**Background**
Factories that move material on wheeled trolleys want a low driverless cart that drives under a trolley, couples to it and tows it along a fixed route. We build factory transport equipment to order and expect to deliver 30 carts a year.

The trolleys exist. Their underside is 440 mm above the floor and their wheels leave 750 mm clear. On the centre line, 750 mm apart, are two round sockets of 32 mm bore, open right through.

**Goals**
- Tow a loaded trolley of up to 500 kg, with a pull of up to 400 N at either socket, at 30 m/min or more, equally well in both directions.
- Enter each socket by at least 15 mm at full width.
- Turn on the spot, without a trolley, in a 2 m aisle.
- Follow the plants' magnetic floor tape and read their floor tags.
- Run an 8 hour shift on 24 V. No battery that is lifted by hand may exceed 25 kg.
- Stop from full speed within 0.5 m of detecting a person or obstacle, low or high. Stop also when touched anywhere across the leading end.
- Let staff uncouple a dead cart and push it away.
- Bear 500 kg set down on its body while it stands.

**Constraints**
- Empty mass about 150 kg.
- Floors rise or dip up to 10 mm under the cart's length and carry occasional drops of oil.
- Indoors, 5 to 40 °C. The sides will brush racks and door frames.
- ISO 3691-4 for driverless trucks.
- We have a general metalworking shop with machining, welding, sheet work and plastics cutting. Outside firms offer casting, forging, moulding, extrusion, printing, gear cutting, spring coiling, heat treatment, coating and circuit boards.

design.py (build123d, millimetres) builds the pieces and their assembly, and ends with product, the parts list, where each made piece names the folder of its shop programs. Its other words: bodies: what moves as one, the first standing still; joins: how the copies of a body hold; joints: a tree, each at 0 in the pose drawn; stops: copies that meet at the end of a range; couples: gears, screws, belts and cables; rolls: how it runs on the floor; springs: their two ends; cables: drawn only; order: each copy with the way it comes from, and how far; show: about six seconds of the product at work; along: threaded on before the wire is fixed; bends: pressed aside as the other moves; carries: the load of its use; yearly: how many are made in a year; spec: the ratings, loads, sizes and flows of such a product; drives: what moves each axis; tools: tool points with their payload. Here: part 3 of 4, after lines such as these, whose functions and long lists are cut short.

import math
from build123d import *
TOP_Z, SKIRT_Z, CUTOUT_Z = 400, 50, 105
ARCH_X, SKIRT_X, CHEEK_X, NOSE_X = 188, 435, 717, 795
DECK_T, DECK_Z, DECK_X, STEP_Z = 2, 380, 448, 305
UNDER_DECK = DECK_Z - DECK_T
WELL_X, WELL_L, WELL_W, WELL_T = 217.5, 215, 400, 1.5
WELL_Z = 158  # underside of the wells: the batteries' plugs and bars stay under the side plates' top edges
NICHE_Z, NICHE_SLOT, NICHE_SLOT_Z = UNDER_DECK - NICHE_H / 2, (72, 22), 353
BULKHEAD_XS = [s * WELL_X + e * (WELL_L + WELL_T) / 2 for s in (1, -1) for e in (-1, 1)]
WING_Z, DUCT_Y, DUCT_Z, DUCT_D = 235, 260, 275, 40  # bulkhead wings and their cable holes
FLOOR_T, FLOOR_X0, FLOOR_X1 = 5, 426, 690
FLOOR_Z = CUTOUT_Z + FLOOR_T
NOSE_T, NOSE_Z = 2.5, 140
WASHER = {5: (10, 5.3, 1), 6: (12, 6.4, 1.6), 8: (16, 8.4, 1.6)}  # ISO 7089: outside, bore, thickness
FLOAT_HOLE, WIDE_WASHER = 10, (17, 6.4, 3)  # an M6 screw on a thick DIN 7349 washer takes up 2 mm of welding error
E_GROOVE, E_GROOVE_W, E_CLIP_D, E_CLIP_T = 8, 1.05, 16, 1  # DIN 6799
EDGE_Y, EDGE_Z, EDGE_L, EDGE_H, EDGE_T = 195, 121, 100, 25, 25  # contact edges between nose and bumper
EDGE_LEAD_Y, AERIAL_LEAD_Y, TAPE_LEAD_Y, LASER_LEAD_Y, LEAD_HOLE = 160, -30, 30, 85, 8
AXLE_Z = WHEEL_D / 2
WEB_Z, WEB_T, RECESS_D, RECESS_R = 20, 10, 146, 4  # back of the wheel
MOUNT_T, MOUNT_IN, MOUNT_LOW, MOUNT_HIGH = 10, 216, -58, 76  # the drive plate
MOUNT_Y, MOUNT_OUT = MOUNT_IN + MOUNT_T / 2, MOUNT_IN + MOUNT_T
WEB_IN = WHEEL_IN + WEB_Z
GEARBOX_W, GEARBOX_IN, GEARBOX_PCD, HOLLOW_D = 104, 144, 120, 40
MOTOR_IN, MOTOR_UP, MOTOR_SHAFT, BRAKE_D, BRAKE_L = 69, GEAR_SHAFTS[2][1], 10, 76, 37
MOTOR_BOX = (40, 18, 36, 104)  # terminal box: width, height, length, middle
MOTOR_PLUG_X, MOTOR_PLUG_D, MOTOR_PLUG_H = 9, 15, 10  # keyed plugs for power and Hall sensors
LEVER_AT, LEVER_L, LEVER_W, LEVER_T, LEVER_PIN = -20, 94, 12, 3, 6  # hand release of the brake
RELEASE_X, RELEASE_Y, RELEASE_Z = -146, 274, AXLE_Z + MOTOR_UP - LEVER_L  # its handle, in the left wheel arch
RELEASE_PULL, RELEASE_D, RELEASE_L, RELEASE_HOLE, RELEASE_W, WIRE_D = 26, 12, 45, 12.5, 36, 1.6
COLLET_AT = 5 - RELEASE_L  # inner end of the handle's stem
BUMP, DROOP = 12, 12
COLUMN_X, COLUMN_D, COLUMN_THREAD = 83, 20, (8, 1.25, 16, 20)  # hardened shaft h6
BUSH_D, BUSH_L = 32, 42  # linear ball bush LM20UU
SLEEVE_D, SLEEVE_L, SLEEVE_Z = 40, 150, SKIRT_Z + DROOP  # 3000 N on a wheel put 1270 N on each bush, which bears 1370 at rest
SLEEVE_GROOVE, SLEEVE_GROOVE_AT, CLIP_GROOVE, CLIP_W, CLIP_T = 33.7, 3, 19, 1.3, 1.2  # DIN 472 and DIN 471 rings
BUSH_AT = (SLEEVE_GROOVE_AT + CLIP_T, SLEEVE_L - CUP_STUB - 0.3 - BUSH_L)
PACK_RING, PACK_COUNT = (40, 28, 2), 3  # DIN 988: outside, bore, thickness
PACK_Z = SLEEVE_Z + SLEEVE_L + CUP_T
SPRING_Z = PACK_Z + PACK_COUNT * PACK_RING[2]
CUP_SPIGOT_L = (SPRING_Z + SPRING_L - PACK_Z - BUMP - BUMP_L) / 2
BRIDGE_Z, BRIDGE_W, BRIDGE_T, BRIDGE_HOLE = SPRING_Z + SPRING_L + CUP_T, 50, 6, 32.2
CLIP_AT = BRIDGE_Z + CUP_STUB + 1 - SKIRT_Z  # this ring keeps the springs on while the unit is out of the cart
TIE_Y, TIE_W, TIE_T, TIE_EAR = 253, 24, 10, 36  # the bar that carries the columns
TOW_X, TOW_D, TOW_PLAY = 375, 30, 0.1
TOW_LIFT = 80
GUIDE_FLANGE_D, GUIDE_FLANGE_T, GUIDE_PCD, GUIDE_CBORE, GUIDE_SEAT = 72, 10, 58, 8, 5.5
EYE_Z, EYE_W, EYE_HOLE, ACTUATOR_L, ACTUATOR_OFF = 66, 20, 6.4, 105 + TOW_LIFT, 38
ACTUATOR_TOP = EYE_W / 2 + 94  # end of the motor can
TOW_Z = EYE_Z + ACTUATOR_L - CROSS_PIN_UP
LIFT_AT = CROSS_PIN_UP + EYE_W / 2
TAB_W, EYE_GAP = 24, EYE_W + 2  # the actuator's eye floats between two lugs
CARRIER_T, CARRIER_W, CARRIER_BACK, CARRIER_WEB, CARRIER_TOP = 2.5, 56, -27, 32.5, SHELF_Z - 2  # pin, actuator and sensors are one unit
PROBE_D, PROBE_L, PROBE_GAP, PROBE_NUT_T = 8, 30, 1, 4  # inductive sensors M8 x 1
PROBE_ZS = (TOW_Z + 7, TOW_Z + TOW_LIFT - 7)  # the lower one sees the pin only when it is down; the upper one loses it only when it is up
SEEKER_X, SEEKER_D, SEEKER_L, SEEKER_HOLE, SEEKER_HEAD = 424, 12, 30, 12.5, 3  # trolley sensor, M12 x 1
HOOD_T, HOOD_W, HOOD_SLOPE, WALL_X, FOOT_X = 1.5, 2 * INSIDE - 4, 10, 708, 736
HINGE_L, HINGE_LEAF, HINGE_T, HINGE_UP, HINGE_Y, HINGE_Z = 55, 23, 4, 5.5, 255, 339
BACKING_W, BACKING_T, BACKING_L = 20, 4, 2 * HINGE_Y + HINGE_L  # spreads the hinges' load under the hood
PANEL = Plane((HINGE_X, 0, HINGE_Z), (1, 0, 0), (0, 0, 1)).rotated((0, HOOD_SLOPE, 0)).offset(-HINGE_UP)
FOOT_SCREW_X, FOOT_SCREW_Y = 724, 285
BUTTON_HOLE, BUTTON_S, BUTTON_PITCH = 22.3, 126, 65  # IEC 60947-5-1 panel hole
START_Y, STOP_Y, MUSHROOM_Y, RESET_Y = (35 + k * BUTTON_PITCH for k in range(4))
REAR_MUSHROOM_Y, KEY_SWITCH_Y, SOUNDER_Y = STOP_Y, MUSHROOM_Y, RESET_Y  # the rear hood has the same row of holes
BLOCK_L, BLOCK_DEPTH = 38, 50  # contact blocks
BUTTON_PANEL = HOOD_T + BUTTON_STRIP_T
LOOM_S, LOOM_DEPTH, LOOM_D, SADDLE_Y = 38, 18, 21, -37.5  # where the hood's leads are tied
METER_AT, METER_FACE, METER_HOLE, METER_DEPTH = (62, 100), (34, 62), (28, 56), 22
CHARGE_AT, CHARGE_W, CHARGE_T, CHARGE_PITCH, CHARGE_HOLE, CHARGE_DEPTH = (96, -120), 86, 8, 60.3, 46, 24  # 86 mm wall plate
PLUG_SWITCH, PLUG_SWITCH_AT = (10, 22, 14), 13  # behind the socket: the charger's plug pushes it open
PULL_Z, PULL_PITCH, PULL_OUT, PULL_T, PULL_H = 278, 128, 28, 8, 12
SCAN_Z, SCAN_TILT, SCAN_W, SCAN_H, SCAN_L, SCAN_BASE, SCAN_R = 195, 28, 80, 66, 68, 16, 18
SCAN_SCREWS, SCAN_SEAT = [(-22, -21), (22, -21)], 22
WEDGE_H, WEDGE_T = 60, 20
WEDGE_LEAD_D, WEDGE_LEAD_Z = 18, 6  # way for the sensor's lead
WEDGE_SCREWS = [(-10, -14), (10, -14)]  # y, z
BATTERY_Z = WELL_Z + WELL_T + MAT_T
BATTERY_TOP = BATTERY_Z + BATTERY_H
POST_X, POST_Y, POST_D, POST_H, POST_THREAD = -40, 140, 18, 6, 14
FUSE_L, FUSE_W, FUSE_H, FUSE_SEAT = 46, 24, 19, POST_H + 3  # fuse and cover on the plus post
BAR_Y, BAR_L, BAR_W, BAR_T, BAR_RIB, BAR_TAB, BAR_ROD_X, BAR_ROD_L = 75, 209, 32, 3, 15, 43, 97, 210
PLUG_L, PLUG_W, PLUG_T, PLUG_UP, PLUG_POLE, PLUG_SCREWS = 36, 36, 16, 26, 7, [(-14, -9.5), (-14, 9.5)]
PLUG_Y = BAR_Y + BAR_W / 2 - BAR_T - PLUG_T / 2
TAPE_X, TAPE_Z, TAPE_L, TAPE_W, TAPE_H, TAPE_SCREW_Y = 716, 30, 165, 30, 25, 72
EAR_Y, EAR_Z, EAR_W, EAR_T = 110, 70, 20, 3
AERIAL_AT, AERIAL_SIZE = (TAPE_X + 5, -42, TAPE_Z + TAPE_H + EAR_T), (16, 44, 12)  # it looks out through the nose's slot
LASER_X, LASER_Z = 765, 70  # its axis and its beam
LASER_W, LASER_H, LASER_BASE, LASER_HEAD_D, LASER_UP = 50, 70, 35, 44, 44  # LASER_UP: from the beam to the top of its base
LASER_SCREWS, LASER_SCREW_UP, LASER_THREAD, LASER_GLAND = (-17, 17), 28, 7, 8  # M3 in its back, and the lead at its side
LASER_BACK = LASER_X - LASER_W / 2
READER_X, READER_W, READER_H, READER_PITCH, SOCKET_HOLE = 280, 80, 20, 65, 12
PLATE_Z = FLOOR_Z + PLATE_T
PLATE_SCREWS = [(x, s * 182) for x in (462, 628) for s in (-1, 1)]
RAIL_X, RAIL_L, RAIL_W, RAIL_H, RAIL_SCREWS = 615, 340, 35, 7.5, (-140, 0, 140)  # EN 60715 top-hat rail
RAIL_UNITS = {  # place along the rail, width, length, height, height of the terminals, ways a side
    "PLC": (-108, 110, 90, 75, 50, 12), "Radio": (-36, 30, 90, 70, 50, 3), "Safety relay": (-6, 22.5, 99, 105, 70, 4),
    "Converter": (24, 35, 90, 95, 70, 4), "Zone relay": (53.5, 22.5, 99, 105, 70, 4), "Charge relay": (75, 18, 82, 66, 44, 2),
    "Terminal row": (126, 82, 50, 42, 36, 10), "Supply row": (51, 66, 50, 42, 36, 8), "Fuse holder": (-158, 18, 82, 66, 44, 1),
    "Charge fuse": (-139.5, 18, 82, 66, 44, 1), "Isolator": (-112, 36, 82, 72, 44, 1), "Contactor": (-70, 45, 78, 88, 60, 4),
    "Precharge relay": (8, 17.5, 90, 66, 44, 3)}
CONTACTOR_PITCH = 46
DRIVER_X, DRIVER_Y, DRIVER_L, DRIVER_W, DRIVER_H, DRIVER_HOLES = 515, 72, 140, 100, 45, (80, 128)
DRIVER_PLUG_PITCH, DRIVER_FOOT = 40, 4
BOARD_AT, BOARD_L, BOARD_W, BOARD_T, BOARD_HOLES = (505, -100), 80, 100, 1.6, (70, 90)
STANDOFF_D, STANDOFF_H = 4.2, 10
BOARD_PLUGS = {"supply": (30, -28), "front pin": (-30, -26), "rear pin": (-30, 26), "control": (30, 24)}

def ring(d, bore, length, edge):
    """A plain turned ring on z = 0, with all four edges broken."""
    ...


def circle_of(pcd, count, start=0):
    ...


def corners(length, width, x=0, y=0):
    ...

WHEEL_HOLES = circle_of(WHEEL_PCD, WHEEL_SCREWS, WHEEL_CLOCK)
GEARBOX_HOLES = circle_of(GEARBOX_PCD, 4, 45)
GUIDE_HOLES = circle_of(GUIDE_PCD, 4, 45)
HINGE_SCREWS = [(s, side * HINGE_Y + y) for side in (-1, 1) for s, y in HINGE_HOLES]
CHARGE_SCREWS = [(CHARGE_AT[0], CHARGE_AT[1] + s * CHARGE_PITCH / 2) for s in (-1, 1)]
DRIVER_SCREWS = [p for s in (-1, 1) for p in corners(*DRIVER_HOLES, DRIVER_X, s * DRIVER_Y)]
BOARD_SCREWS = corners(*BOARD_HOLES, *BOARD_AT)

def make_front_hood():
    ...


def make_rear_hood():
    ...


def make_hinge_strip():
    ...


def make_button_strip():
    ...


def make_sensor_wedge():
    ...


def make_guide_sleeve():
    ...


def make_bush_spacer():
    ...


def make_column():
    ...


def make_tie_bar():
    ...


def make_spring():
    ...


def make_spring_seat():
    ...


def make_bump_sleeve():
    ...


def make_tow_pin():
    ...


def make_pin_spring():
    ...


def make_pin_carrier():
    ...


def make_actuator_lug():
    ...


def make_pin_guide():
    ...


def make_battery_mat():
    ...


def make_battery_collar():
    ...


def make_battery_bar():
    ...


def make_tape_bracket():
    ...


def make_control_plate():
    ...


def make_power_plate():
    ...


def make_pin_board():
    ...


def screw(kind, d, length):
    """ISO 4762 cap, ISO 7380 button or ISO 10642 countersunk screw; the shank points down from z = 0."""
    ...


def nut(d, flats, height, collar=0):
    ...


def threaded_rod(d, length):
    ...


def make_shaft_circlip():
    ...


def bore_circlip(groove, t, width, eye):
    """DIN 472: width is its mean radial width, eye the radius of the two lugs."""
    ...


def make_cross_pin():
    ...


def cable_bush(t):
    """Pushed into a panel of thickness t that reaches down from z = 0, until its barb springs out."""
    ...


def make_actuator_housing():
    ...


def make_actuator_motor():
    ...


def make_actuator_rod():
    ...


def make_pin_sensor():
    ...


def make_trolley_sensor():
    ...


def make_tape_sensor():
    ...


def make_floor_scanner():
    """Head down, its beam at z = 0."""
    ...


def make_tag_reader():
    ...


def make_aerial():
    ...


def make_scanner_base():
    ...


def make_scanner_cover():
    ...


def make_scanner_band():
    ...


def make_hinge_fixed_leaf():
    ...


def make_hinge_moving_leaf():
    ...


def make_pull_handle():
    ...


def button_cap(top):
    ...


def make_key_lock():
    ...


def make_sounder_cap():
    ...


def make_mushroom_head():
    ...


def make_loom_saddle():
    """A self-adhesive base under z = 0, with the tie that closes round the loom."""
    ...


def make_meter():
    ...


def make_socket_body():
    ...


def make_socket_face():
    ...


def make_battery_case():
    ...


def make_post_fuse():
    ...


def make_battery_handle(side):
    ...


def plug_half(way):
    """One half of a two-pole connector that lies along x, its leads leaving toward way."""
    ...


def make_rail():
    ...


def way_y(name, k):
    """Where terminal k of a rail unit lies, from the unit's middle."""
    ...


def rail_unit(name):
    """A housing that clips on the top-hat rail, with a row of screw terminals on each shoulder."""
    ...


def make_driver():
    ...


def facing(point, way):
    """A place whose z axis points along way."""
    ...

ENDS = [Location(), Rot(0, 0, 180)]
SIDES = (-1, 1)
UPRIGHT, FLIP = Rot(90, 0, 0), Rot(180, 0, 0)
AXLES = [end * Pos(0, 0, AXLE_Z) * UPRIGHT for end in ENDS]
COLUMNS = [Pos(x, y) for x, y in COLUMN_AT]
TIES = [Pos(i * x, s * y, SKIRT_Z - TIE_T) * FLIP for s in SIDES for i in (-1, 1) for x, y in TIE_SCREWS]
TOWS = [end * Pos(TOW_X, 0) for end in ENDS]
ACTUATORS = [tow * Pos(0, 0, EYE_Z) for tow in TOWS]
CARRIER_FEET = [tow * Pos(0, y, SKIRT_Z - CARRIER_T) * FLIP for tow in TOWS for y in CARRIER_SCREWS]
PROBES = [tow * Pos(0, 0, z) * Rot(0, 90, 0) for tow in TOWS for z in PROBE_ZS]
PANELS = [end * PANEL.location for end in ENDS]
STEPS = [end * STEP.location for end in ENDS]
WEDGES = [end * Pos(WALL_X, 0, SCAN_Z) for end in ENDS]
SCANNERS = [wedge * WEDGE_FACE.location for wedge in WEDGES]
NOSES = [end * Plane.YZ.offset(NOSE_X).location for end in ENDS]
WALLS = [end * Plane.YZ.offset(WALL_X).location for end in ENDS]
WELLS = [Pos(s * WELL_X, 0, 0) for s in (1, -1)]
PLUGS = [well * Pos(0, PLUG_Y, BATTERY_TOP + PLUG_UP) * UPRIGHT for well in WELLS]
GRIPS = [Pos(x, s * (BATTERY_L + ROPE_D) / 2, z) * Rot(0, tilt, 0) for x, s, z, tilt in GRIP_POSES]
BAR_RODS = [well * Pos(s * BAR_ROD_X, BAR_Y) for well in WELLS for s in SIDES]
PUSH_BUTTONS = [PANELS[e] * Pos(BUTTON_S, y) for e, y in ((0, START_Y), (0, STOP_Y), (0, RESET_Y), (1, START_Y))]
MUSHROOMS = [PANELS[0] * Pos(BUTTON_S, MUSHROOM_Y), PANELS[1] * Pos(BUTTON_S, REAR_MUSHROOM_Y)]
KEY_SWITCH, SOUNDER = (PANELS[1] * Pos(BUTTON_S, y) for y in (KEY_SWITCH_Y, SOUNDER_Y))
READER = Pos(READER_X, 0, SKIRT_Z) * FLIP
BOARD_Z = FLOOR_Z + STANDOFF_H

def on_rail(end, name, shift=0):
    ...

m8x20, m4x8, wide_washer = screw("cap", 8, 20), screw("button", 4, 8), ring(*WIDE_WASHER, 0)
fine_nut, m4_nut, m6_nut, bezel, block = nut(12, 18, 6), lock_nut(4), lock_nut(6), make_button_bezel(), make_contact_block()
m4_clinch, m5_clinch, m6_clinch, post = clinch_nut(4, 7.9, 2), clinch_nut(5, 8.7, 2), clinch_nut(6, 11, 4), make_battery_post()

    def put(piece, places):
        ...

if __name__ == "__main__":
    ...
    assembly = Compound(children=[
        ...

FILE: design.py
        *put(ring(*WASHER[8], 0), [at * Pos(x, y, WEB_IN + WEB_T) for at in AXLES for x, y in WHEEL_HOLES]),  # Wheel washer
        *put(m8x20, [at * Pos(x, y, WEB_IN + WEB_T + WASHER[8][2]) for at in AXLES for x, y in WHEEL_HOLES]),  # Wheel screw

        *put(make_guide_sleeve(), [at * Pos(0, 0, SLEEVE_Z) for at in COLUMNS]),  # Guide sleeve
        *put(bore_circlip(SLEEVE_GROOVE, CLIP_T, 2.6, 2.2), [at * Pos(0, 0, SLEEVE_Z + SLEEVE_GROOVE_AT) for at in COLUMNS]),  # Sleeve circlip
        *put(ring(BUSH_D, COLUMN_D + 0.04, BUSH_L, 0.6), [at * Pos(0, 0, SLEEVE_Z + z) for z in BUSH_AT for at in COLUMNS]),  # Ball bush
        *put(make_bush_spacer(), [at * Pos(0, 0, SLEEVE_Z + BUSH_AT[0] + BUSH_L) for at in COLUMNS]),  # Bush spacer
        *put(make_spring_seat(), [at * end for end in (Pos(0, 0, SLEEVE_Z + SLEEVE_L), Pos(0, 0, BRIDGE_Z) * FLIP) for at in COLUMNS]),  # Spring seat
        *put(ring(*PACK_RING, 0), [at * Pos(0, 0, PACK_Z + k * PACK_RING[2]) for at in COLUMNS for k in range(PACK_COUNT)]),  # Preload shim
        *put(make_spring(), [at * Pos(0, 0, SPRING_Z) for at in COLUMNS]),  # Spring
        *put(make_bump_sleeve(), [at * Pos(0, 0, PACK_Z + CUP_SPIGOT_L + BUMP) for at in COLUMNS]),  # Bump sleeve
        *put(make_column(), [at * Pos(0, 0, SKIRT_Z) for at in COLUMNS]),  # Column
        *put(make_shaft_circlip(), [at * Pos(0, 0, SKIRT_Z + CLIP_AT) for at in COLUMNS]),  # Shaft circlip
        *put(make_tie_bar(), [end * Pos(0, 0, SKIRT_Z - TIE_T) for end in ENDS[::-1]]),  # Tie bar
        *put(m8x20, [at * Pos(0, 0, SKIRT_Z - TIE_T) * FLIP for at in COLUMNS]),  # Column screw
        *put(wide_washer, TIES),  # Tie washer
        *put(screw("cap", 6, 20), [at * Pos(0, 0, WIDE_WASHER[2]) for at in TIES]),  # Tie screw

        *put(make_pin_carrier(), TOWS),  # Pin carrier
        *put(make_actuator_lug(), [at * UPRIGHT * Pos(0, 0, z) for at in ACTUATORS for z in (EYE_GAP / 2, -EYE_GAP / 2 - FLOOR_T)]),  # Actuator lug
        *put(wide_washer, CARRIER_FEET),  # Carrier washer
        *put(screw("cap", 6, 16), [at * Pos(0, 0, WIDE_WASHER[2]) for at in CARRIER_FEET]),  # Carrier screw
        *put(make_pin_sensor(), [at * Pos(0, 0, TOW_D / 2 + PROBE_GAP) for at in PROBES]),  # Pin sensor
        *put(nut(PROBE_D, 13, PROBE_NUT_T), [at * Pos(0, 0, z) for z in (CARRIER_WEB, CARRIER_WEB - CARRIER_T - PROBE_NUT_T) for at in PROBES]),  # Pin sensor nut
        *put(make_actuator_housing(), ACTUATORS),  # Actuator housing
        *put(make_actuator_motor(), ACTUATORS),  # Actuator motor
        *put(make_actuator_rod(), ACTUATORS),  # Actuator rod
        *put(screw("cap", 6, 40), [at * facing((0, EYE_GAP / 2 + FLOOR_T, 0), (0, 1, 0)) for at in ACTUATORS]),  # Eye screw
        *put(m6_nut, [at * facing((0, -EYE_GAP / 2 - FLOOR_T, 0), (0, -1, 0)) for at in ACTUATORS]),  # Eye nut
        *put(make_tow_pin(), [at * Pos(0, 0, TOW_Z) for at in TOWS]),  # Tow pin
        *put(make_pin_spring(), [at * Pos(0, 0, TOW_Z + LIFT_AT) for at in TOWS]),  # Pin spring
        *put(make_cross_pin(), [at * Pos(0, 0, ACTUATOR_L) * UPRIGHT for at in ACTUATORS]),  # Cross pin
        *put(make_pin_guide(), [end * Pos(TOW_X, 0, DECK_Z) for end in ENDS]),  # Pin guide
        *put(screw("cap", 4, 10), [end * Pos(TOW_X + x, y, DECK_Z + GUIDE_SEAT) for end in ENDS for x, y in GUIDE_HOLES]),  # Guide screw
        *put(make_trolley_sensor(), [end * Pos(SEEKER_X, 0, DECK_Z + SEEKER_HEAD) for end in ENDS]),  # Trolley sensor
        *put(fine_nut, [end * Pos(SEEKER_X, 0, UNDER_DECK) * FLIP for end in ENDS]),  # Sensor nut

        Location() * make_front_hood(),  # Front hood-1
        ENDS[1] * make_rear_hood(),  # Rear hood-1
        *put(make_hinge_fixed_leaf(), [at * Pos(0, s * HINGE_Y) for at in STEPS for s in SIDES]),  # Hinge fixed leaf
        *put(make_hinge_moving_leaf(), [at * Pos(0, s * HINGE_Y) for at in PANELS for s in SIDES]),  # Hinge moving leaf
        *put(screw("sunk", 4, 10), [at * Pos(x, y, HINGE_T) for at in STEPS for x, y in HINGE_SCREWS]),  # Step screw
        *put(screw("sunk", 4, 10), [at * Pos(x, y, HINGE_T) for at in PANELS for x, y in HINGE_SCREWS]),  # Hinge screw
        *put(make_hinge_strip(), [at * Pos(0, 0, -HOOD_T - BACKING_T) for at in PANELS]),  # Hinge strip
        *put(make_button_strip(), [at * Pos(0, 0, -BUTTON_PANEL) for at in PANELS]),  # Button strip
        *put(make_loom_saddle(), [at * Pos(LOOM_S, SADDLE_Y, -HOOD_T) for at in PANELS]),  # Loom saddle
        *put(screw("button", 5, 8), [end * Pos(FOOT_SCREW_X, s * FOOT_SCREW_Y, NOSE_Z + HOOD_T) for end in ENDS for s in SIDES]),  # Foot screw
        *put(make_pull_handle(), [at * Pos(0, PULL_Z) for at in WALLS]),  # Pull handle

        *put(m4x8, [at * Pos(s * PULL_PITCH / 2, PULL_Z, -HOOD_T) * FLIP for at in WALLS for s in SIDES]),  # Handle screw
        *put(cable_bush(HOOD_T), [at * Pos(0, SCAN_Z + WEDGE_LEAD_Z) for at in WALLS]),  # Hood grommet
        *put(make_sensor_wedge(), WEDGES),  # Sensor wedge
        *put(screw("button", 5, 10), [at * Pos(y, SCAN_Z + z, -HOOD_T) * FLIP for at in WALLS for y, z in WEDGE_SCREWS]),  # Wedge screw
        *put(make_scanner_base(), SCANNERS),  # Obstacle sensor base
        *put(make_scanner_cover(), SCANNERS),  # Obstacle sensor cover
        *put(make_scanner_band(), SCANNERS),  # Obstacle sensor band
        *put(screw("cap", 4, 30), [at * Pos(x, y, SCAN_SEAT) for at in SCANNERS for x, y in SCAN_SCREWS]),  # Obstacle sensor screw
        *put(bezel, PUSH_BUTTONS),  # Button bezel
        *put(block, PUSH_BUTTONS),  # Button block
        *put(button_cap(21), PUSH_BUTTONS[::3]),  # Start cap
        PUSH_BUTTONS[1] * button_cap(18),  # Stop cap-1
        PUSH_BUTTONS[2] * button_cap(20),  # Reset cap-1
        *put(bezel, MUSHROOMS),  # Emergency stop collar
        *put(make_mushroom_head(), MUSHROOMS),  # Emergency stop head
        *put(block, MUSHROOMS),  # Emergency stop block
        KEY_SWITCH * bezel,  # Key switch bezel-1
        KEY_SWITCH * make_key_lock(),  # Key switch lock-1
        KEY_SWITCH * block,  # Key switch block-1
        SOUNDER * bezel,  # Sounder bezel-1
        SOUNDER * make_sounder_cap(),  # Sounder cap-1
        SOUNDER * block,  # Sounder block-1
        PANELS[0] * Pos(*METER_AT) * make_meter(),  # Battery meter-1
        PANELS[0] * Pos(*CHARGE_AT) * make_socket_body(),  # Charge socket body-1
        PANELS[0] * Pos(*CHARGE_AT) * make_socket_face(),  # Charge socket face-1
        *put(screw("button", 4, 16), [PANELS[0] * Pos(x, y, CHARGE_T) for x, y in CHARGE_SCREWS]),  # Socket screw
        *put(m4_nut, [PANELS[0] * Pos(x, y, -HOOD_T) * FLIP for x, y in CHARGE_SCREWS]),  # Socket nut

        *put(make_battery_mat(), [at * Pos(0, 0, WELL_Z + WELL_T) for at in WELLS]),  # Battery mat
        *put(make_battery_collar(), [at * Pos(0, 0, BATTERY_Z) for at in WELLS]),  # Battery collar
        *put(make_battery_case(), [at * Pos(0, 0, BATTERY_Z) for at in WELLS]),  # Battery case
        *put(post, [at * Pos(POST_X, -POST_Y, BATTERY_TOP) for at in WELLS]),  # Battery plus terminal
        *put(post, [at * Pos(POST_X, POST_Y, BATTERY_TOP) for at in WELLS]),  # Battery minus terminal
        *put(make_post_fuse(), [at * Pos(POST_X, -POST_Y, BATTERY_TOP) for at in WELLS]),  # Post fuse
        *put(screw("cap", 6, 12), [at * Pos(POST_X, s * POST_Y, BATTERY_TOP + z) for at in WELLS for s, z in zip(SIDES, (FUSE_SEAT, POST_H))]),  # Post screw
        *put(make_battery_handle(-1), GRIPS[::2]),  # Battery right handle
        *put(make_battery_handle(1), GRIPS[1::2]),  # Battery left handle
        *put(make_battery_bar(), [at * Pos(0, BAR_Y, BATTERY_TOP) * Rot(0, 0, 90) for at in WELLS]),  # Battery bar
        *put(threaded_rod(6, BAR_ROD_L), [at * Pos(0, 0, WELL_Z - 7 + BAR_ROD_L) for at in BAR_RODS]),  # Battery rod
        *put(m6_nut, [at * Pos(0, 0, BATTERY_TOP + BAR_T) for at in BAR_RODS]),  # Battery nut
        *put(plug_half(-1), PLUGS),  # Battery socket
        *put(plug_half(1), PLUGS),  # Battery plug
        *put(screw("cap", 3, 20), [at * Pos(x, y, PLUG_T / 2) for at in PLUGS for x, y in PLUG_SCREWS]),  # Plug screw

        *put(make_tape_bracket(), ENDS),  # Tape sensor bracket
        *put(make_tape_sensor(), [end * Pos(TAPE_X, 0, TAPE_Z + TAPE_H) for end in ENDS]),  # Tape sensor
        *put(screw("button", 4, 10), [end * Pos(TAPE_X, s * TAPE_SCREW_Y, TAPE_Z + TAPE_H + EAR_T) for end in ENDS for s in SIDES]),  # Tape sensor screw
        *put(screw("button", 4, 12), [at * Pos(s * EAR_Y, EAR_Z) for at in NOSES for s in SIDES]),  # Bracket screw
        *put(m4_clinch, [at * Pos(s * EAR_Y, EAR_Z, -NOSE_T - EAR_T) * FLIP for at in NOSES for s in SIDES]),  # Bracket nut
        *put(make_floor_scanner(), [end * Pos(LASER_X, 0, LASER_Z) for end in ENDS]),  # Floor scanner
        *put(screw("cap", 3, 8), [end * facing((LASER_BACK - EAR_T, y, LASER_Z + LASER_SCREW_UP), (-1, 0, 0)) for end in ENDS for y in LASER_SCREWS]),  # Floor scanner screw
        Pos(AERIAL_AT) * make_aerial(),  # Aerial-1
        READER * make_tag_reader(),  # Tag reader-1
        *put(screw("cap", 4, 20), [READER * Pos(x, y, READER_H - 8) for x, y in corners(READER_PITCH, READER_PITCH)]),  # Reader screw

        Pos(0, 0, FLOOR_Z) * make_control_plate(),  # Control plate-1
        ENDS[1] * Pos(0, 0, FLOOR_Z) * make_power_plate(),  # Power plate-1
        *put(screw("button", 5, 8), [end * Pos(x, y, PLATE_Z) for end in ENDS for x, y in PLATE_SCREWS]),  # Plate screw
        *put(m4_clinch, [end * Pos(RAIL_X, y, FLOOR_Z) * FLIP for end in ENDS for y in RAIL_SCREWS]),  # Rail nut
        *put(m4_clinch, [ENDS[1] * Pos(x, y, FLOOR_Z) * FLIP for x, y in DRIVER_SCREWS]),  # Driver nut
        *put(make_rail(), [end * Pos(RAIL_X, 0, PLATE_Z) for end in ENDS]),  # Rail
        *put(screw("button", 4, 6), [end * Pos(RAIL_X, y, PLATE_Z + 1) for end in ENDS for y in RAIL_SCREWS]),  # Rail screw
        on_rail(0, "PLC") * rail_unit("PLC"),  # PLC-1
        on_rail(0, "Radio") * rail_unit("Radio"),  # Radio-1
        on_rail(0, "Safety relay") * rail_unit("Safety relay"),  # Safety relay-1
        on_rail(0, "Converter") * rail_unit("Converter"),  # Converter-1
        on_rail(0, "Zone relay") * rail_unit("Zone relay"),  # Zone relay-1
        on_rail(0, "Charge relay") * rail_unit("Charge relay"),  # Charge relay-1
        *put(rail_unit("Terminal row"), [on_rail(end, "Terminal row") for end in (0, 1)]),  # Terminal row
        on_rail(1, "Supply row") * rail_unit("Supply row"),  # Supply row-1
        on_rail(1, "Fuse holder") * rail_unit("Fuse holder"),  # Fuse holder-1
        on_rail(1, "Charge fuse") * rail_unit("Charge fuse"),  # Charge fuse-1
        on_rail(1, "Isolator") * rail_unit("Isolator"),  # Isolator-1
        *put(rail_unit("Contactor"), [on_rail(1, "Contactor", k * CONTACTOR_PITCH) for k in (0, 1)]),  # Contactor
        on_rail(1, "Precharge relay") * rail_unit("Precharge relay"),  # Precharge relay-1
        *put(make_driver(), [ENDS[1] * Pos(DRIVER_X, -s * DRIVER_Y, PLATE_Z) for s in SIDES]),  # Motor driver
        *put(m4x8, [ENDS[1] * Pos(x, y, PLATE_Z + DRIVER_FOOT) for x, y in DRIVER_SCREWS]),  # Driver screw
        *put(ring(STANDOFF_D, 3, STANDOFF_H, 0), [Pos(x, y, FLOOR_Z) for x, y in BOARD_SCREWS]),  # Standoff
        Pos(*BOARD_AT, BOARD_Z) * make_pin_board(),  # Pin board-1
        *put(screw("cap", 3, 6), [Pos(x, y, BOARD_Z + BOARD_T) for x, y in BOARD_SCREWS]),  # Board screw
    ])


# ================================================================ wiring
def cable(d, colour, *runs, radius=None):
    """Runs of (body, corners), each bent round at radius, or at 3.5 diameters; from one run to the next the cable hangs free."""
    through = []
    for body, points in runs:
        points = [Vector(p) for p in points]
        ways = [(b - a).normalized() for a, b in zip(points, points[1:])]
        marks = [(points[0], ways[0])]
        for corner, a, b in zip(points[1:], ways, ways[1:]):
            reach = (radius or 3.5 * d) * math.tan(math.radians(a.get_angle(b)) / 2)
            marks += [(corner - a * reach, a), (corner + b * reach, b)]
        marks.append((points[-1], ways[-1]))
        through += [[body, [round(v, 2) for v in point], [round(v, 3) for v in way]] for point, way in marks]
    return {"d": d, "finish": f"{colour} plastic", "through": through}


def fixed(d, colour, *pieces):
    return cable(d, colour, ("frame", [point for piece in pieces for point in piece]))


def bay(e, *points):
    """Points of the front (0) or rear (1) bay, which is the front one turned round."""
    return [((1, -1)[e] * x, (1, -1)[e] * y, z) for x, y, z in points]


def terminal(e, name, side, k, level, shift=0):
    """From terminal k on the inner (-1) or outer (1) shoulder of a rail unit up to level."""
    y, _, length, _, shoulder, _ = RAIL_UNITS[name]
    x, y = RAIL_X + side * (length / 2 - 6), y + shift + way_y(name, k)
    return bay(e, (x, y, PLATE_Z + RAIL_H + shoulder - 1), (x, y, level))


def board_plug(name, level):
    x, y = (a + b for a, b in zip(BOARD_AT, BOARD_PLUGS[name]))
    return [(x, y, BOARD_Z + BOARD_T), (x, y, level)]


def driver_plug(s, side, k, level, off=0):
    """From a plug of the right (-1) or left (1) driver up to level."""
    x, y = DRIVER_X + side * (DRIVER_W / 2 - 10), -s * DRIVER_Y + k * DRIVER_PLUG_PITCH + off
    return bay(1, (x, y, PLATE_Z + DRIVER_H + 8), (x, y, level))


def duct(s, lane, x):
    """A point in line with the bulkhead grommets of the right (-1) or left (1) side."""
    dy, dz = LANES[lane]
    return (x, s * (DUCT_Y + dy), DUCT_Z + dz)


def to_duct(start, s, lane):
    """From a terminal across the bay to the side, and along it to the first bulkhead."""
    x, _, level = start[-1]
    mouth = duct(s, lane, math.copysign(BULKHEAD_XS[1] + 45, x))
    return [*start, (x, mouth[1], level), mouth]


def link(d, colour, start, *rest):
    """From one terminal, past any corners, down to another."""
    return fixed(d, colour, start, rest[:-1], rest[-1][::-1])


def post_lead(e, s):
    """From the socket over a battery to its right (-1) or left (1) post."""
    x, z, lug = WELLS[e].position.X, BATTERY_TOP + PLUG_UP + s * PLUG_POLE, BATTERY_TOP + 3.5
    if s > 0:
        return [(x - PLUG_L, PLUG_Y, z), (x - 88, PLUG_Y, z), (x - 88, POST_Y, lug), (x + POST_X - 8, POST_Y, lug)]
    return [(x - PLUG_L, PLUG_Y, z), (x - 60, PLUG_Y, z), (x - 60, 30, z + 2), (x - 56, -20, z - 4), (x + POST_X, -70, BATTERY_TOP + FUSE_SEAT),
            (x + POST_X, FUSE_L - FUSE_W / 2 - POST_Y, BATTERY_TOP + FUSE_SEAT)]


def probe_lead(e):
    """From the socket's pilot contacts to the temperature probe on the plus post, with a spare loop under the handle."""
    x, z, lug = WELLS[e].position.X, BATTERY_TOP + PLUG_UP, BATTERY_TOP + FUSE_SEAT
    return [(x - PLUG_L, PLUG_Y, z), (x - 70, PLUG_Y, z), (x - 70, 30, z + 2), (x - 70, -20, z - 4), (x - 74, -75, lug), (x - 78, -POST_Y - 12, lug),
            (x - 50, -POST_Y - 24, z - 4), (x - 6, -POST_Y - 24, z - 6), (x - 6, -POST_Y, lug), (x + POST_X + FUSE_W / 2, -POST_Y, lug)]


def pilot_lead(e, lane, drop_y):
    """From the plug's pilot contacts out of the well, down beside the left duct and forward into it."""
    x, z = WELLS[e].position.X, BATTERY_TOP + PLUG_UP
    return [(x + PLUG_L, PLUG_Y, z), (x + 66, PLUG_Y, z), (x + 66, 135, z), (x, 160, NICHE_SLOT_Z),
            (x, drop_y, NICHE_SLOT_Z), (x, drop_y, duct(1, lane, x)[2]), duct(1, lane, x + 75)]


def plug_lead(e, s, lane, aside=0):
    """From the lower (-1) or upper (1) pole of a battery's plug, out of the well and down into the left duct, or beside it."""
    x, z = WELLS[e].position.X, BATTERY_TOP + PLUG_UP + s * PLUG_POLE
    foot = tuple(Vector(duct(1, lane, x + s * 7)) + Vector(0, aside))
    return [(x + PLUG_L, PLUG_Y, z), (x + 66 + s * 8, PLUG_Y, z), (x + 66 + s * 8, 135, z), (foot[0], 160 + s * 4, NICHE_SLOT_Z),
            (foot[0], foot[1], NICHE_SLOT_Z), foot]


def motor_lead(d, colour, s, x, lane, plug):
    """From the motor's terminal box in a slack arch over the spring bridge, down to the duct, and along it to the driver."""
    top, over = AXLE_Z + MOTOR_UP + GEARBOX_W / 2 + MOTOR_BOX[1] + MOTOR_PLUG_H, UNDER_DECK - 14
    foot = duct(s, lane, x)
    return cable(d, colour, (f"{SIDE_NAMES[s > 0]} carriage", [(x, s * MOTOR_BOX[3], top), (x, s * MOTOR_BOX[3], top + 3)]),
                 ("frame", [(x, s * (MOUNT_Y - 40), over), (x, foot[1], over), foot, *to_duct(plug, s, lane)[::-1]]))


def release_cable():
    """The Bowden cable's sheath ends on the left brake's lever and its wire on the right one, so a pull draws both together."""
    x, z, lever = RELEASE_X, RELEASE_Z, MOTOR_IN + LEVER_AT
    way = ("frame", [(x, RELEASE_Y - RELEASE_L, z), (x, 165, z), (x + 70, 120, z)])
    along = lambda body, x, *ys: (body, [(x, y, z) for y in ys])
    return [cable(5, "black", way, along("left brake lever", 0, lever + 12, lever + LEVER_T), radius=60),
            cable(WIRE_D, "grey", along("brake release", x, RELEASE_Y + COLLET_AT, RELEASE_Y + COLLET_AT - 2), way,
                  along("left brake lever", 0, lever + 12, lever - LEVER_T), along("right brake lever", 0, LEVER_T - lever, -lever - LEVER_T), radius=60)]


def on_hood(e, *points):
    return [tuple((PANELS[e] * Pos(p)).position) for p in points]


def hood_lead(d, colour, e, lane, start, end):
    """From a fitting along the hood's underside to the loom, which hangs slack beside the hinge line, and on to a terminal."""
    ds, dn = (0.7 * v for v in LANES[lane])
    x, _, level = bay(e, end[-1])[0]
    side = -215 - 1.7 * dn + 0.7 * ds  # the upper leads hang farther out
    return cable(d, colour, (f"{END_NAMES[e]} hood", on_hood(e, *start, (LOOM_S + ds, *start[-1][1:]), (LOOM_S + ds, -30, dn - LOOM_DEPTH), (LOOM_S + ds, -45, dn - LOOM_DEPTH))),
                 ("frame", bay(e, (478 + ds, side, 264), (478 + ds, side, level), (x, side, level)) + end[::-1]))


def from_block(y):
    return [(BUTTON_S - BLOCK_L / 2, y, 8 - BLOCK_DEPTH)]


def from_scanner():
    foot, z = WALL_X - 24, SCAN_Z + WEDGE_LEAD_Z
    sensor = WALL_X + WEDGE_T - WEDGE_LEAD_Z * math.tan(math.radians(SCAN_TILT))
    points = [tuple(PANEL.to_local_coords(Vector(p))) for p in ((sensor, 0, z), (foot, 0, z))]
    return [*points, (points[1][0] - 12, 0, -12), (90, 10, -12), (70, 4, -26)]


def actuator_lead(e, level):
    return bay(e, (TOW_X, -ACTUATOR_OFF, EYE_Z + ACTUATOR_TOP), (TOW_X, -ACTUATOR_OFF, level))


def pin_sensor_lead(e, z, y, level):
    x = TOW_X + TOW_D / 2 + PROBE_GAP + PROBE_L
    return bay(e, (x, 0, z), (x + 15, 0, z), (x + 15, y, level))


def through_nose(e, x, y, level):
    """From x through the grommet in the nose's back, and up to level."""
    return bay(e, (x, y, EDGE_Z), (FLOOR_X1 - 18, y, EDGE_Z), (FLOOR_X1 - 18, y, level))


SIDE_NAMES, END_NAMES = ("right", "left"), ("front", "rear")
LANES = [(0, 0), *circle_of(21, 6), *circle_of(28, 1, 270)]
HEAVY, DRIVE = 5.5, 4.5  # 6 and 4 mm2 single cores
ROW, SUPPLY, RELAY, ZONE, CHARGER, PRECHARGE = "Terminal row", "Supply row", "Safety relay", "Zone relay", "Charge relay", "Precharge relay"
# Supply rails; the body is no part of any
#   Battery   24 V, 32 A   two 12 V 65 Ah blocks in series, each with a 50 A fuse on its post and a plug; 32 A fuse, isolator; 6 mm2
#   Drives    24 V, 26 A   battery rail through contactors 1 and 2 in series; 4 mm2 to each driver (13 A rated, 25 A for seconds).
#                          Contactor 1 closes first, with no current. The precharge relay then lays 4.7 ohm across contactor 2, fills
#                          the drivers' capacitors with 6 A at most, and closes that contactor at 90 %, after about 0.1 s
#   Control   24 V, 4 A    battery rail through a 5 A fuse, the key switch and the 100 W converter, which shuts off under 21 V:
#                          PLC, relays, radio, sensors, sounder. With the key off nothing draws current
#   Pins      24 V, 2.4 A  control rail through the safety relay's third contact to the pin board, which limits each actuator to 1.2 A
#   Charge    29 V, 13 A   socket, charge relay, 16 A fuse, battery side of the isolator: it charges with key and isolator off.
#                          The charger feeds the relay's 18 to 36 V coil through the socket's third contact, so an empty socket is dead
#   Jumpers of the supply row: 0 to 2 are the drive rail, 3 to 5 are 0 V, 6 and 7 the battery rail; 6 is fused toward its outer side
#   Jumpers of the terminal rows: front 1 to 3 are the control rail; rear 8 and 9, outer side, the key switch's output
#   Returns, black 2.5 mm2: the converter's 0 V core lies on the rear terminal row's lowest level, which a link joins from 3, inner side,
#   to 5 of the supply row; the socket's 0 V goes on from the charge relay, beside the orange cable, to 3 of the supply row
# Consumers and inputs
#   Wheel motors   driver 1 (right), 2 (left)       black 8 mm cable: three phases of 1.5 mm2
#   Brakes         each driver's brake output        white cable through an auxiliary contact of each contactor, then two more cores
#                                                    of the motor's cable: they close with the contactors, whatever the motors feed back
#   Hall sensors   each driver's feedback plug       grey 5 mm cable; the PLC commands both drivers over RS-485
#   Hand release   each driver's inhibit input       the levers' switches, by two more cores of that cable: released, it won't drive
#   Pin actuators  the pin board's two H-bridges     black 5 mm cables, 1 A; the PLC's outputs reach the board by a grey cable
#   Pin sensors    four PLC inputs                   black 3.5 mm cables; above creep speed both pins must read up, or both down
#   Sounder        a PLC output                      it is on the control rail, so it sounds during a stop too
#   Start, stop, trolley sensors, warning zones, relay states, battery probes: PLC inputs; tape sensors and tag reader: its CAN port
#   Meter: the converter's input. The rear signals reach the front through the terminal rows and two grey 8 mm multicores
# Stop circuit: both contactor coils and the precharge relay are fed through the two relays in series, each with two channels
#   Safety relay   mushroom stops, contact edges, the socket's plug switch and the charge relay's break contacts; it stays off until
#                  Reset is pressed. The plug opens its switch by itself, so a cart on a dead or switched-off charger can't drive either
#   Zone relay     the stop contacts of both floor scanners and both obstacle sensors, in series; the zones reach 0.6 m ahead of the
#                  bumper. It comes back by itself, and the PLC sounds and goes on after 2 s
#   Feedback       green cables: each relay's reset loop runs through a mirror contact of each contactor. After a weld neither relay
#                  comes back, the other contactor stays open, and the PLC reports it
#   Zone sets      two PLC outputs to each end's pair choose travel (the leading end), off (the trailing end) or docking, which leaves
#                  out the trolley and is chosen at a station's tag. Docking, or with a 1.5 m warning zone taken, it creeps at 1.5 m/min
# A cable of several cores is drawn to the first of its terminals; lugs and the ties of the fixed harness aren't drawn
cables = [
    *release_cable(),
    *[fixed(HEAVY, colour, post_lead(e, s)) for e in (0, 1) for s, colour in zip(SIDES, ("red", "black"))],
    *[fixed(3, "yellow", probe_lead(e)) for e in (0, 1)],
    *[fixed(3, "yellow", pilot_lead(e, lane, y), to_duct(terminal(0, ROW, -1, 6 + e, level), 1, lane)[::-1])
      for e, lane, y, level in ((0, 4, 248, 228), (1, 6, 300, 220))],
    fixed(HEAVY, "red", plug_lead(0, -1, 3), to_duct(terminal(1, "Fuse holder", -1, 0, 262), 1, 3)[::-1]),
    fixed(HEAVY, "yellow", plug_lead(0, 1, 1), plug_lead(1, -1, 1)[::-1]),
    fixed(HEAVY, "black", plug_lead(1, 1, 6, 22), [duct(1, 6, -WELL_X - 70)], to_duct(terminal(1, SUPPLY, -1, 5, 219), 1, 6)[::-1]),
    link(HEAVY, "red", terminal(1, "Fuse holder", 1, 0, 195), terminal(1, "Isolator", 1, 0, 195)),
    link(3.5, "orange", terminal(1, "Charge fuse", 1, 0, 180), terminal(1, "Isolator", 1, 0, 180)),
    link(HEAVY, "red", terminal(1, "Isolator", -1, 0, 215), *bay(1, (545, -90, 215), (545, 75, 215)), terminal(1, SUPPLY, -1, 7, 215)),
    link(HEAVY, "red", terminal(1, SUPPLY, -1, 6, 215), *bay(1, (560, 55, 215), (560, -45, 215)), terminal(1, "Contactor", -1, 1, 215)),
    link(HEAVY, "red", terminal(1, "Contactor", 1, 1, 244), terminal(1, "Contactor", 1, 1, 244, CONTACTOR_PITCH)),
    link(HEAVY, "red", terminal(1, "Contactor", -1, 1, 200, CONTACTOR_PITCH), *bay(1, (564, 0, 200)), terminal(1, SUPPLY, -1, 2, 200)),
    link(4, "blue", terminal(1, "Contactor", 1, 2, 224), *bay(1, (660, 60, 224)), terminal(1, ROW, 1, 1, 224)),
    link(4, "blue", terminal(1, PRECHARGE, 1, 2, 190), *bay(1, (655, 60, 190)), terminal(1, ROW, 1, 0, 190)),
    link(3, "blue", terminal(1, "Contactor", 1, 2, 212, CONTACTOR_PITCH), terminal(1, PRECHARGE, 1, 1, 212)),
    *[link(3, "red", terminal(1, "Contactor", side, 1, 193, CONTACTOR_PITCH), terminal(1, PRECHARGE, side, 0, 193)) for side in SIDES],
    link(4, "green", terminal(1, "Contactor", -1, 3, 244), terminal(1, "Contactor", -1, 3, 244, CONTACTOR_PITCH)),
    link(4, "green", terminal(1, "Contactor", 1, 3, 204, CONTACTOR_PITCH), *bay(1, (662, 100, 204)), terminal(1, ROW, 1, 5, 204)),
    link(4, "green", terminal(0, ROW, 1, 6, 219), *bay(0, (670, 45, 219)), terminal(0, RELAY, 1, 3, 219)),
    link(4, "green", terminal(0, ROW, 1, 7, 208), *bay(0, (660, 110, 208)), terminal(0, ZONE, 1, 3, 208)),
    *[link(4, "white", driver_plug(s, -1, s, 246), terminal(1, "Contactor", -1, 0, 246, shift)) for s, shift in ((1, 0), (-1, CONTACTOR_PITCH))],
    link(4, "white", terminal(1, "Contactor", 1, 0, 194), *bay(1, (660, -64, 194)), terminal(1, "Contactor", 1, 0, 194, CONTACTOR_PITCH)),
    link(DRIVE, "red", driver_plug(1, 1, 1, 184, 6), *bay(1, (565, 20, 184)), terminal(1, SUPPLY, -1, 0, 184)),
    *[link(DRIVE, colour, driver_plug(-1, 1, -1, 184, off), terminal(1, SUPPLY, -1, k, 184)) for colour, off, k in (("red", -6, 1), ("black", 6, 3))],
    link(DRIVE, "black", driver_plug(1, 1, 1, 193, -6), *bay(1, (568, 40, 193)), terminal(1, SUPPLY, -1, 4, 193)),
    *[motor_lead(8, "black", s, MOTOR_PLUG_X, 0, driver_plug(s, -1, -s, 205)) for s in SIDES],
    *[motor_lead(5, "grey", s, -MOTOR_PLUG_X, 4, driver_plug(s, -1, 0, 228)) for s in SIDES],
    link(5, "violet", driver_plug(-1, 1, 0, 200), driver_plug(1, 1, 0, 200)),
    fixed(5, "violet", to_duct(terminal(0, "PLC", -1, 0, 195), -1, 5), to_duct(driver_plug(-1, 1, 1, 198), -1, 5)[::-1]),
    fixed(6, "grey", to_duct(terminal(0, "Converter", -1, 3, 240), 1, 2), to_duct(terminal(1, ROW, 1, 9, 255), 1, 2)[::-1]),
    fixed(7, "orange", to_duct(terminal(0, CHARGER, 1, 1, 200), 1, 5), to_duct(terminal(1, "Charge fuse", -1, 0, 245), 1, 5)[::-1]),
    link(3.5, "black", terminal(1, ROW, -1, 3, 178), terminal(1, SUPPLY, 1, 5, 178)),
    fixed(3.5, "black", to_duct(terminal(0, CHARGER, 1, 0, 224), 1, 7), to_duct(terminal(1, SUPPLY, 1, 3, 218), 1, 7)[::-1]),
    fixed(8, "grey", to_duct(terminal(0, ROW, -1, 0, 251), -1, 1), to_duct(terminal(1, ROW, -1, 9, 200), -1, 1)[::-1]),
    fixed(8, "grey", to_duct(terminal(0, ROW, 1, 0, 256), -1, 2), to_duct(terminal(1, ROW, 1, 7, 209), -1, 2)[::-1]),

    link(5, "red", terminal(0, ROW, 1, 1, 230), terminal(0, "Converter", 1, 3, 230)),
    link(5, "grey", terminal(0, ROW, 1, 2, 237), *bay(0, (668, 45, 237)), terminal(0, RELAY, 1, 2, 237)),
    link(6, "grey", terminal(0, ROW, 1, 3, 245), terminal(0, "PLC", 1, 11, 245)),
    link(4, "blue", terminal(0, RELAY, 1, 1, 226), *bay(0, (682, 20, 226)), terminal(0, ZONE, 1, 0, 226)),
    link(4, "blue", terminal(0, ZONE, 1, 2, 215), *bay(0, (665, 100, 215)), terminal(0, ROW, 1, 4, 215)),
    link(5, "grey", terminal(0, ZONE, -1, 2, 210), *bay(0, (545, 30, 210), (545, -40, 210)), terminal(0, "PLC", -1, 10, 210)),
    link(4, "yellow", terminal(0, CHARGER, -1, 1, 204), *bay(0, (555, 45, 204)), terminal(0, RELAY, -1, 2, 204)),
    link(4, "grey", terminal(0, "Radio", 1, 1, 195), *bay(0, (668, -50, 195), (668, -80, 195)), terminal(0, "PLC", 1, 7, 195)),
    link(5, "red", terminal(0, RELAY, -1, 2, 220), (540, -20, 220), board_plug("supply", 220)),
    link(3, "black", [(AERIAL_AT[0], AERIAL_LEAD_Y, AERIAL_AT[2] + AERIAL_SIZE[2])] + through_nose(0, AERIAL_AT[0], AERIAL_LEAD_Y, 184), terminal(0, "Radio", 1, 0, 184)),
    link(6, "grey", terminal(0, "PLC", -1, 11, 195), board_plug("control", 195)),
    link(5, "black", board_plug("front pin", 205), actuator_lead(0, 205)),
    fixed(5, "black", to_duct(board_plug("rear pin", 232), -1, 3), [duct(-1, 3, -TOW_X)], bay(1, (TOW_X, 90, 284), (TOW_X - 36, 45, 270), (TOW_X - 36, -ACTUATOR_OFF, 230)), actuator_lead(1, 230)[::-1]),
    link(5, "black", [(READER_X, 0, SKIRT_Z + 10), (READER_X, 0, 90)], (READER_X, -75, 90), (405, -75, 90), (405, -150, 203), terminal(0, "PLC", -1, 1, 203)),

    hood_lead(4, "grey", 0, 1, from_block(START_Y), terminal(0, "PLC", -1, 4, 212)),
    hood_lead(4, "grey", 0, 2, from_block(STOP_Y), terminal(0, "PLC", -1, 5, 218)),
    hood_lead(5, "yellow", 0, 3, from_block(MUSHROOM_Y), terminal(0, RELAY, -1, 0, 230)),
    hood_lead(4, "grey", 0, 4, from_block(RESET_Y), terminal(0, RELAY, -1, 1, 237)),
    hood_lead(5, "black", 0, 5, from_scanner(), terminal(0, ZONE, -1, 0, 224)),
    hood_lead(4, "red", 0, 6, [(METER_AT[0], METER_AT[1] + 10, -METER_DEPTH), (METER_AT[0] + 12, METER_AT[1] + 10, -66), (METER_AT[0] + 12, 60, -66)], terminal(0, "Converter", -1, 1, 243)),
    hood_lead(4, "grey", 1, 1, from_block(START_Y), terminal(1, ROW, -1, 5, 228)),
    hood_lead(5, "yellow", 1, 3, from_block(REAR_MUSHROOM_Y), terminal(1, ROW, -1, 6, 234)),
    hood_lead(4, "red", 1, 2, from_block(KEY_SWITCH_Y - 5), terminal(1, SUPPLY, 1, 6, 236)),
    hood_lead(4, "red", 1, 4, from_block(KEY_SWITCH_Y + 5), terminal(1, ROW, 1, 8, 246)),
    hood_lead(4, "grey", 1, 6, from_block(SOUNDER_Y), terminal(1, ROW, -1, 4, 222)),
    hood_lead(5, "black", 1, 5, from_scanner(), terminal(1, ROW, -1, 7, 241)),
    cable(7, "orange", ("front hood", on_hood(0, (*CHARGE_AT, -CHARGE_DEPTH), (*CHARGE_AT, -52), (LOOM_S, CHARGE_AT[1], -52), (LOOM_S, -90, -52))),
          ("frame", [(470, 141, 228), (470, 141, 200), *terminal(0, CHARGER, -1, 0, 200)[::-1]])),
    cable(4, "yellow", ("front hood", on_hood(0, *[(CHARGE_AT[0] + PLUG_SWITCH_AT, CHARGE_AT[1], z) for z in (-CHARGE_DEPTH - PLUG_SWITCH[2], -60)],
                                              (LOOM_S + 8, CHARGE_AT[1], -60), (LOOM_S + 8, -90, -60))),
          ("frame", [(492, 115, 236), (492, 115, 221), *terminal(0, RELAY, -1, 3, 221)[::-1]]))]
for e in (0, 1):
    inputs = [("PLC", 1, 9), (RELAY, 1, 0), (ROW, 1, 5), ("PLC", -1, 3)] if e == 0 else [(ROW, 1, 2), (ROW, 1, 3), (ROW, 1, 4), (ROW, -1, 8)]
    tape, seeker = TAPE_Z + TAPE_H + 10, DECK_Z + SEEKER_HEAD - SEEKER_L
    cables += [link(5, "black", bay(e, (TAPE_X, 0, tape), (TAPE_X, 0, tape + 15)) + through_nose(e, TAPE_X, TAPE_LEAD_Y, 230), terminal(e, *inputs[0], 230)),
               link(4, "black", bay(e, (SEEKER_X, 0, seeker), (SEEKER_X, 0, seeker - 15), (SEEKER_X, -65, seeker - 15), (SEEKER_X, -65, 208)), terminal(e, *inputs[3], 208))]
    gland, level = LASER_Z + LASER_SCREW_UP, (262, 240)[e]
    cables.append(link(5, "black", bay(e, (LASER_X, LASER_W / 2 + LASER_GLAND, gland), (LASER_X, LASER_LEAD_Y, gland), (LASER_BACK - 2, LASER_LEAD_Y, gland))
                       + through_nose(e, TAPE_X, LASER_LEAD_Y, level), terminal(e, *((ZONE, 1, 1), (ROW, 1, 6))[e], level)))
    for s, end, level in zip(SIDES, inputs[1:3], (216, 190)):
        cables.append(link(4, "yellow", through_nose(e, NOSE_X, s * EDGE_LEAD_Y, level), terminal(e, *end, level)))
    for k, (z, y, level) in enumerate(zip(PROBE_ZS, (20, -20), (190, 213))):
        cables.append(link(3.5, "black", pin_sensor_lead(e, z, y, level), terminal(e, ("PLC", ROW)[e], -1, (7, 1)[e] + k, level)))


# ================================================================ pieces
def made(folder, material, finish, **more):
    return {"folder": folder, "material": material, "finish": finish, **more}


def bought(name, material, finish, grams, **more):
    return {"bought": name, "material": material, "finish": finish, "grams": grams, **more}


def thread(male, d, pitch, start, end):
    return {"male": male, "d": d, "pitch": pitch, "from": list(start), "to": list(end)}


S235, WHITE, BLUE, BLACK, GREY = "mild steel S235", "#e9e9e7 paint", "#16305c paint", "black plastic", "grey plastic"
GEARMOTOR = "brushless motor 24 V 200 W 3000 rpm with flat hollow-shaft spur gearbox 50:1, Hall sensors and 24 V brake set to 0.4 N m, with hand release and its switch"
CASTER = "heavy low twin-wheel swivel castor, top plate 100 x 85, 2 x 75 x 21 polyurethane, 350 kg"
ACTUATOR = f"electric linear actuator 24 V 20 W, 200 N, 25 mm/s, stroke {TOW_LIFT}, with end switches"
BEARING = "sealed ball bearing 6205-2RS, 25 x 52 x 15, greased for life"
CONTROL_CABLE = f"Bowden control cable with a T-handle that locks by a twist, stroke {RELEASE_PULL}, bush M12 x 1"
HINGE = "stainless torque hinge 55 x 46, 5 N m, for M4"
BUTTON = "industrial push button 22 mm, momentary, raised, 1 NO + 1 NC, 24 V"
MUSHROOM = "mushroom emergency stop for a 22 mm hole, flat 40 mm head, latching, 2 NC, 24 V"
KEY_UNIT = "industrial key switch 22 mm, 2 positions, maintained, 2 NO, 24 V 10 A"
SOUNDER_UNIT = "industrial sounder 22 mm, 24 V 0.5 W, 85 dB"
SCANNER = "AGV obstacle sensor 24 V 3 W, warning and stop zones, four zone sets chosen by two inputs"
SOCKET = "charging socket on an 86 x 86 plate, two poles and a pilot contact, 16 A to 36 V, with a plug switch, 2 NC"
BATTERY = "sealed lead-acid battery 12 V 65 Ah, with rope handles"
PLUG = "keyed two-pole battery connector 50 A with two pilot contacts, socket and plug"
POSTS, HANDLES = ("Battery plus terminal", "Battery minus terminal"), ("Battery right handle", "Battery left handle")
BARREL, RING_NUT = [thread(True, 22, 1.5, (0, 0, -1), (0, 0, -14))], [thread(False, 22, 1.5, (0, 0, -BUTTON_PANEL), (0, 0, -BUTTON_PANEL - 14))]
FASTENERS = {
    "ISO4762 M8x20": ["Caster screw", "Housing screw", "End screw", "Wheel screw", "Column screw"], "ISO4762 M8x25": ["Gearbox screw"],
    "ISO4762 M6x40": ["Eye screw"], "ISO4762 M6x20": ["Strip screw", "Tie screw"], "ISO4762 M6x16": ["Strip end screw", "Carrier screw"],
    "ISO4762 M6x12": ["Post screw"], "ISO4762 M5x16": ["Bumper screw"], "ISO7089 M8": ["Wheel washer"], "ISO7089 M6": ["Strip washer"], "ISO7089 M5": ["Bumper washer"],
    "ISO4762 M4x30": ["Obstacle sensor screw"], "ISO4762 M4x20": ["Reader screw"], "ISO4762 M4x10": ["Guide screw"],
    "ISO4762 M3x20": ["Plug screw"], "ISO4762 M3x8": ["Floor scanner screw"], "ISO4762 M3x6": ["Board screw"],
    "ISO7380 M5x10": ["Wedge screw"], "ISO7380 M5x8": ["Foot screw", "Plate screw"], "ISO7380 M4x12": ["Bracket screw"], "ISO7380 M4x16": ["Socket screw"],
    "ISO7380 M4x10": ["Tape sensor screw"], "ISO7380 M4x8": ["Handle screw", "Driver screw"], "ISO7380 M4x6": ["Rail screw"],
    "ISO10642 M4x10": ["Step screw", "Hinge screw"],
    "ISO7040 M8": ["Caster nut"], "ISO7040 M6": ["Eye nut", "Battery nut"],
    "ISO10511 M4": ["Socket nut"], "ISO4035 M12x1": ["Release nut"], "ISO4035 M8x1": ["Pin sensor nut"], f"ROD M6x{BAR_ROD_L}": ["Battery rod"],
    "CLINCH M4": ["Rail nut", "Driver nut", "Bracket nut"], f"STANDOFF M3x{STANDOFF_H}": ["Standoff"], f"DIN6799 {E_GROOVE}": ["Bumper clip"]}
BODY_NUTS = {"CLINCH M6": ["Clinch nut", "Strip nut", "Tub nut"], "CLINCH M5": ["Foot nut"], "CLINCH M4": ["Guide nut", "Step nut", "Reader nut"],
             "ISO4035 M12x1": ["Sensor nut"]}  # unplated
pieces = {
    "Side plate": made("side_plate", S235, WHITE),
    "Deck": made("deck", S235, WHITE),

    "Bulkhead": made("bulkhead", S235, WHITE),
    "Battery well": made("battery_well", S235, WHITE),
    "Lead niche": made("lead_niche", S235, WHITE),
    "Tub": made("tub", S235, WHITE),
    "Bay floor": made("bay_floor", S235, WHITE),
    "Cross tube": made("cross_tube", S235, WHITE),
    "Nose": made("nose", S235, WHITE),
    "Spring bridge": made("spring_bridge", S235, WHITE),
    "Release bracket": made("release_bracket", S235, WHITE),
    "Pin shelf": made("pin_shelf", S235, WHITE),
    "Pin carrier": made("pin_carrier", S235, WHITE),
    "Actuator lug": made("actuator_lug", S235, WHITE),
    "Rub strip": made("rub_strip", "phenolic laminate", "#a8480f plastic"),
    "Bumper": made("bumper", "acetal (POM)", BLACK),
    "Bumper rod": made("bumper_rod", "stainless steel 304", "stainless steel"),
    "Bumper spring": made("bumper_spring", "spring steel", "blackened steel"),
    "Drive plate": made("drive_plate", S235, BLUE),
    "Guide sleeve": made("guide_sleeve", S235, BLUE),
    "Bush spacer": made("bush_spacer", "aluminium 6061-T6", "aluminium"),
    "Column": made("column", "hardened shaft steel", "ground steel"),
    "Tie bar": made("tie_bar", S235, "black paint"),
    "Bearing housing": made("bearing_housing", "steel C45", "blackened steel"),
    "Outer spacer": made("outer_spacer", S235, "blackened steel"),
    "Inner spacer": made("inner_spacer", S235, "blackened steel"),
    "Axle collar": made("axle_collar", S235, "blackened steel"),
    "End washer": made("end_washer", S235, "blackened steel"),
    "Axle": made("axle", "steel C45", "zinc steel"),
    "Wheel centre": made("wheel_centre", "aluminium 6061-T6", "#e23c12 paint"),
    "Tread": made("tread", "rubber NBR", "#54481f rubber"),
    "Spring seat": made("spring_seat", "acetal (POM)", BLACK),
    "Spring": made("spring", "spring steel", "blackened steel"),
    "Bump sleeve": made("bump_sleeve", "rubber NBR", "black rubber"),  # 90 Shore A
    "Tow pin": made("tow_pin", "stainless steel 304", "stainless steel"),
    "Pin spring": made("pin_spring", "spring steel", "blackened steel"),
    "Pin guide": made("pin_guide", "acetal (POM)", "#262626 plastic"),
    "Front hood": made("front_hood", "stainless steel 304", "stainless steel"),
    "Rear hood": made("rear_hood", "stainless steel 304", "stainless steel"),
    "Hinge strip": made("hinge_strip", "stainless steel 304", "stainless steel"),
    "Button strip": made("button_strip", "stainless steel 304", "stainless steel"),
    "Sensor wedge": made("sensor_wedge", "aluminium 6061-T6", "aluminium"),
    "Battery mat": made("battery_mat", "rubber EPDM", "black rubber"),
    "Battery collar": made("battery_collar", "ABS", BLACK),
    "Battery bar": made("battery_bar", S235, WHITE),
    "Tape sensor bracket": made("tape_bracket", "aluminium 5052-H32", "black anodised aluminium"),
    "Control plate": made("control_plate", "galvanised steel DX51D", "zinc steel"),
    "Power plate": made("power_plate", "galvanised steel DX51D", "zinc steel"),
    "Pin board": made("pin_board", "FR4", "green plastic"),
    **{name: {"bought": standard, "finish": "zinc steel"} for standard, names in FASTENERS.items() for name in names},
    **{name: {"bought": standard, "finish": "bright steel"} for standard, names in BODY_NUTS.items() for name in names},
    **{name: bought("thick washer DIN 7349 M6, 6.4 x 17 x 3", "steel", "zinc steel", 4.6) for name in ("Tie washer", "Carrier washer")},
    "Bearing outer ring": bought(BEARING, "bearing steel", "ground steel", 88),
    "Bearing inner ring": bought(BEARING, "bearing steel", "ground steel", 40),
    "Duct grommet": bought("rubber grommet for a 40 mm hole, 40 x 32, 1.5 mm panel", "rubber", "black rubber", 7, flexible=True),
    "Well grommet": bought("oval push-in rubber grommet with a barb, for a 72 x 22 slot in a 1.5 mm panel, bore 68 x 18", "rubber", "black rubber", 3.4, flexible=True),
    "Nose grommet": bought("push-in rubber grommet with a barb, for a 12 mm hole in a 2.5 mm panel, bore 8", "rubber", "black rubber", 0.8, flexible=True),
    "Hood grommet": bought("push-in rubber grommet with a barb, for a 12 mm hole in a 1.5 mm panel, bore 8", "rubber", "black rubber", 0.7, flexible=True),
    "Ball bush": bought("linear ball bush 20 x 32 x 42, standard, 882 N", "bearing steel", "ground steel", 87),
    "Axle shim": bought("shim ring 25 x 35 x 0.5, steel, DIN 988", "steel", "bright steel", 1.8),
    "Preload shim": bought("shim ring 28 x 40 x 2, steel, DIN 988", "steel", "bright steel", 10),
    "Loom saddle": bought("self-adhesive mount 25 x 25 with a 4.8 mm cable tie", "PA6", "white plastic", 2.5),
    "Shaft circlip": bought("shaft circlip DIN 471 20 x 1.2, groove 19 x 1.3", "spring steel", "blackened steel", 1.3),
    "Bore circlip": bought("bore circlip DIN 472 52 x 2, groove 55 x 2.15", "spring steel", "blackened steel", 8.8),
    "Sleeve circlip": bought("bore circlip DIN 472 32 x 1.2, groove 33.7 x 1.3", "spring steel", "blackened steel", 2.3),
    "Key": bought("parallel key DIN6885 A 8 x 7 x 50, steel C45", "steel C45", "bright steel", 21),
    "Cross pin": bought("slotted spring pin ISO 8752 6 x 28, heavy duty", "spring steel", "blackened steel", 3.7),
    "Gearbox case": bought(GEARMOTOR, "aluminium", "dark grey paint", 2600, threads=[thread(False, 8, 1.25, (x, y, MOUNT_IN), (x, y, MOUNT_IN - 18)) for x, y in GEARBOX_HOLES]),
    "Gearbox output": bought(GEARMOTOR, "steel", "bright steel", 1300),
    "Gearbox second shaft": bought(GEARMOTOR, "steel", "bright steel", 560),
    "Gearbox first shaft": bought(GEARMOTOR, "steel", "bright steel", 200),
    "Motor housing": bought(GEARMOTOR, "aluminium", "aluminium", 850),
    "Motor stator": bought(GEARMOTOR, "steel", "copper", 1000),
    "Motor rotor": bought(GEARMOTOR, "steel", "bright steel", 600),
    "Hall board": bought(GEARMOTOR, "FR4", "green plastic", 12),
    "Brake coil": bought(GEARMOTOR, "steel", "zinc steel", 760),
    "Brake disc": bought(GEARMOTOR, "steel", "blackened steel", 55),
    "Brake lever": bought(GEARMOTOR, "steel", "zinc steel", 70),
    "Release bush": bought(CONTROL_CABLE, "steel", "zinc steel", 30, threads=[thread(True, RELEASE_D, 1, (0, 0, -1), (0, 0, -RELEASE_L))]),
    "Release handle": bought(CONTROL_CABLE, "steel", "red paint", 60),
    "Caster plate": bought(CASTER, "steel", "black paint", 420),
    "Caster fork": bought(CASTER, "steel", "black paint", 430),
    "Caster axle": bought(CASTER, "steel", "zinc steel", 57),
    "Caster wheel": bought(CASTER, "polyurethane", BLACK, 155),
    "Actuator housing": bought(ACTUATOR, "aluminium", "aluminium", 440),
    "Actuator motor": bought(ACTUATOR, "steel", "black paint", 273),
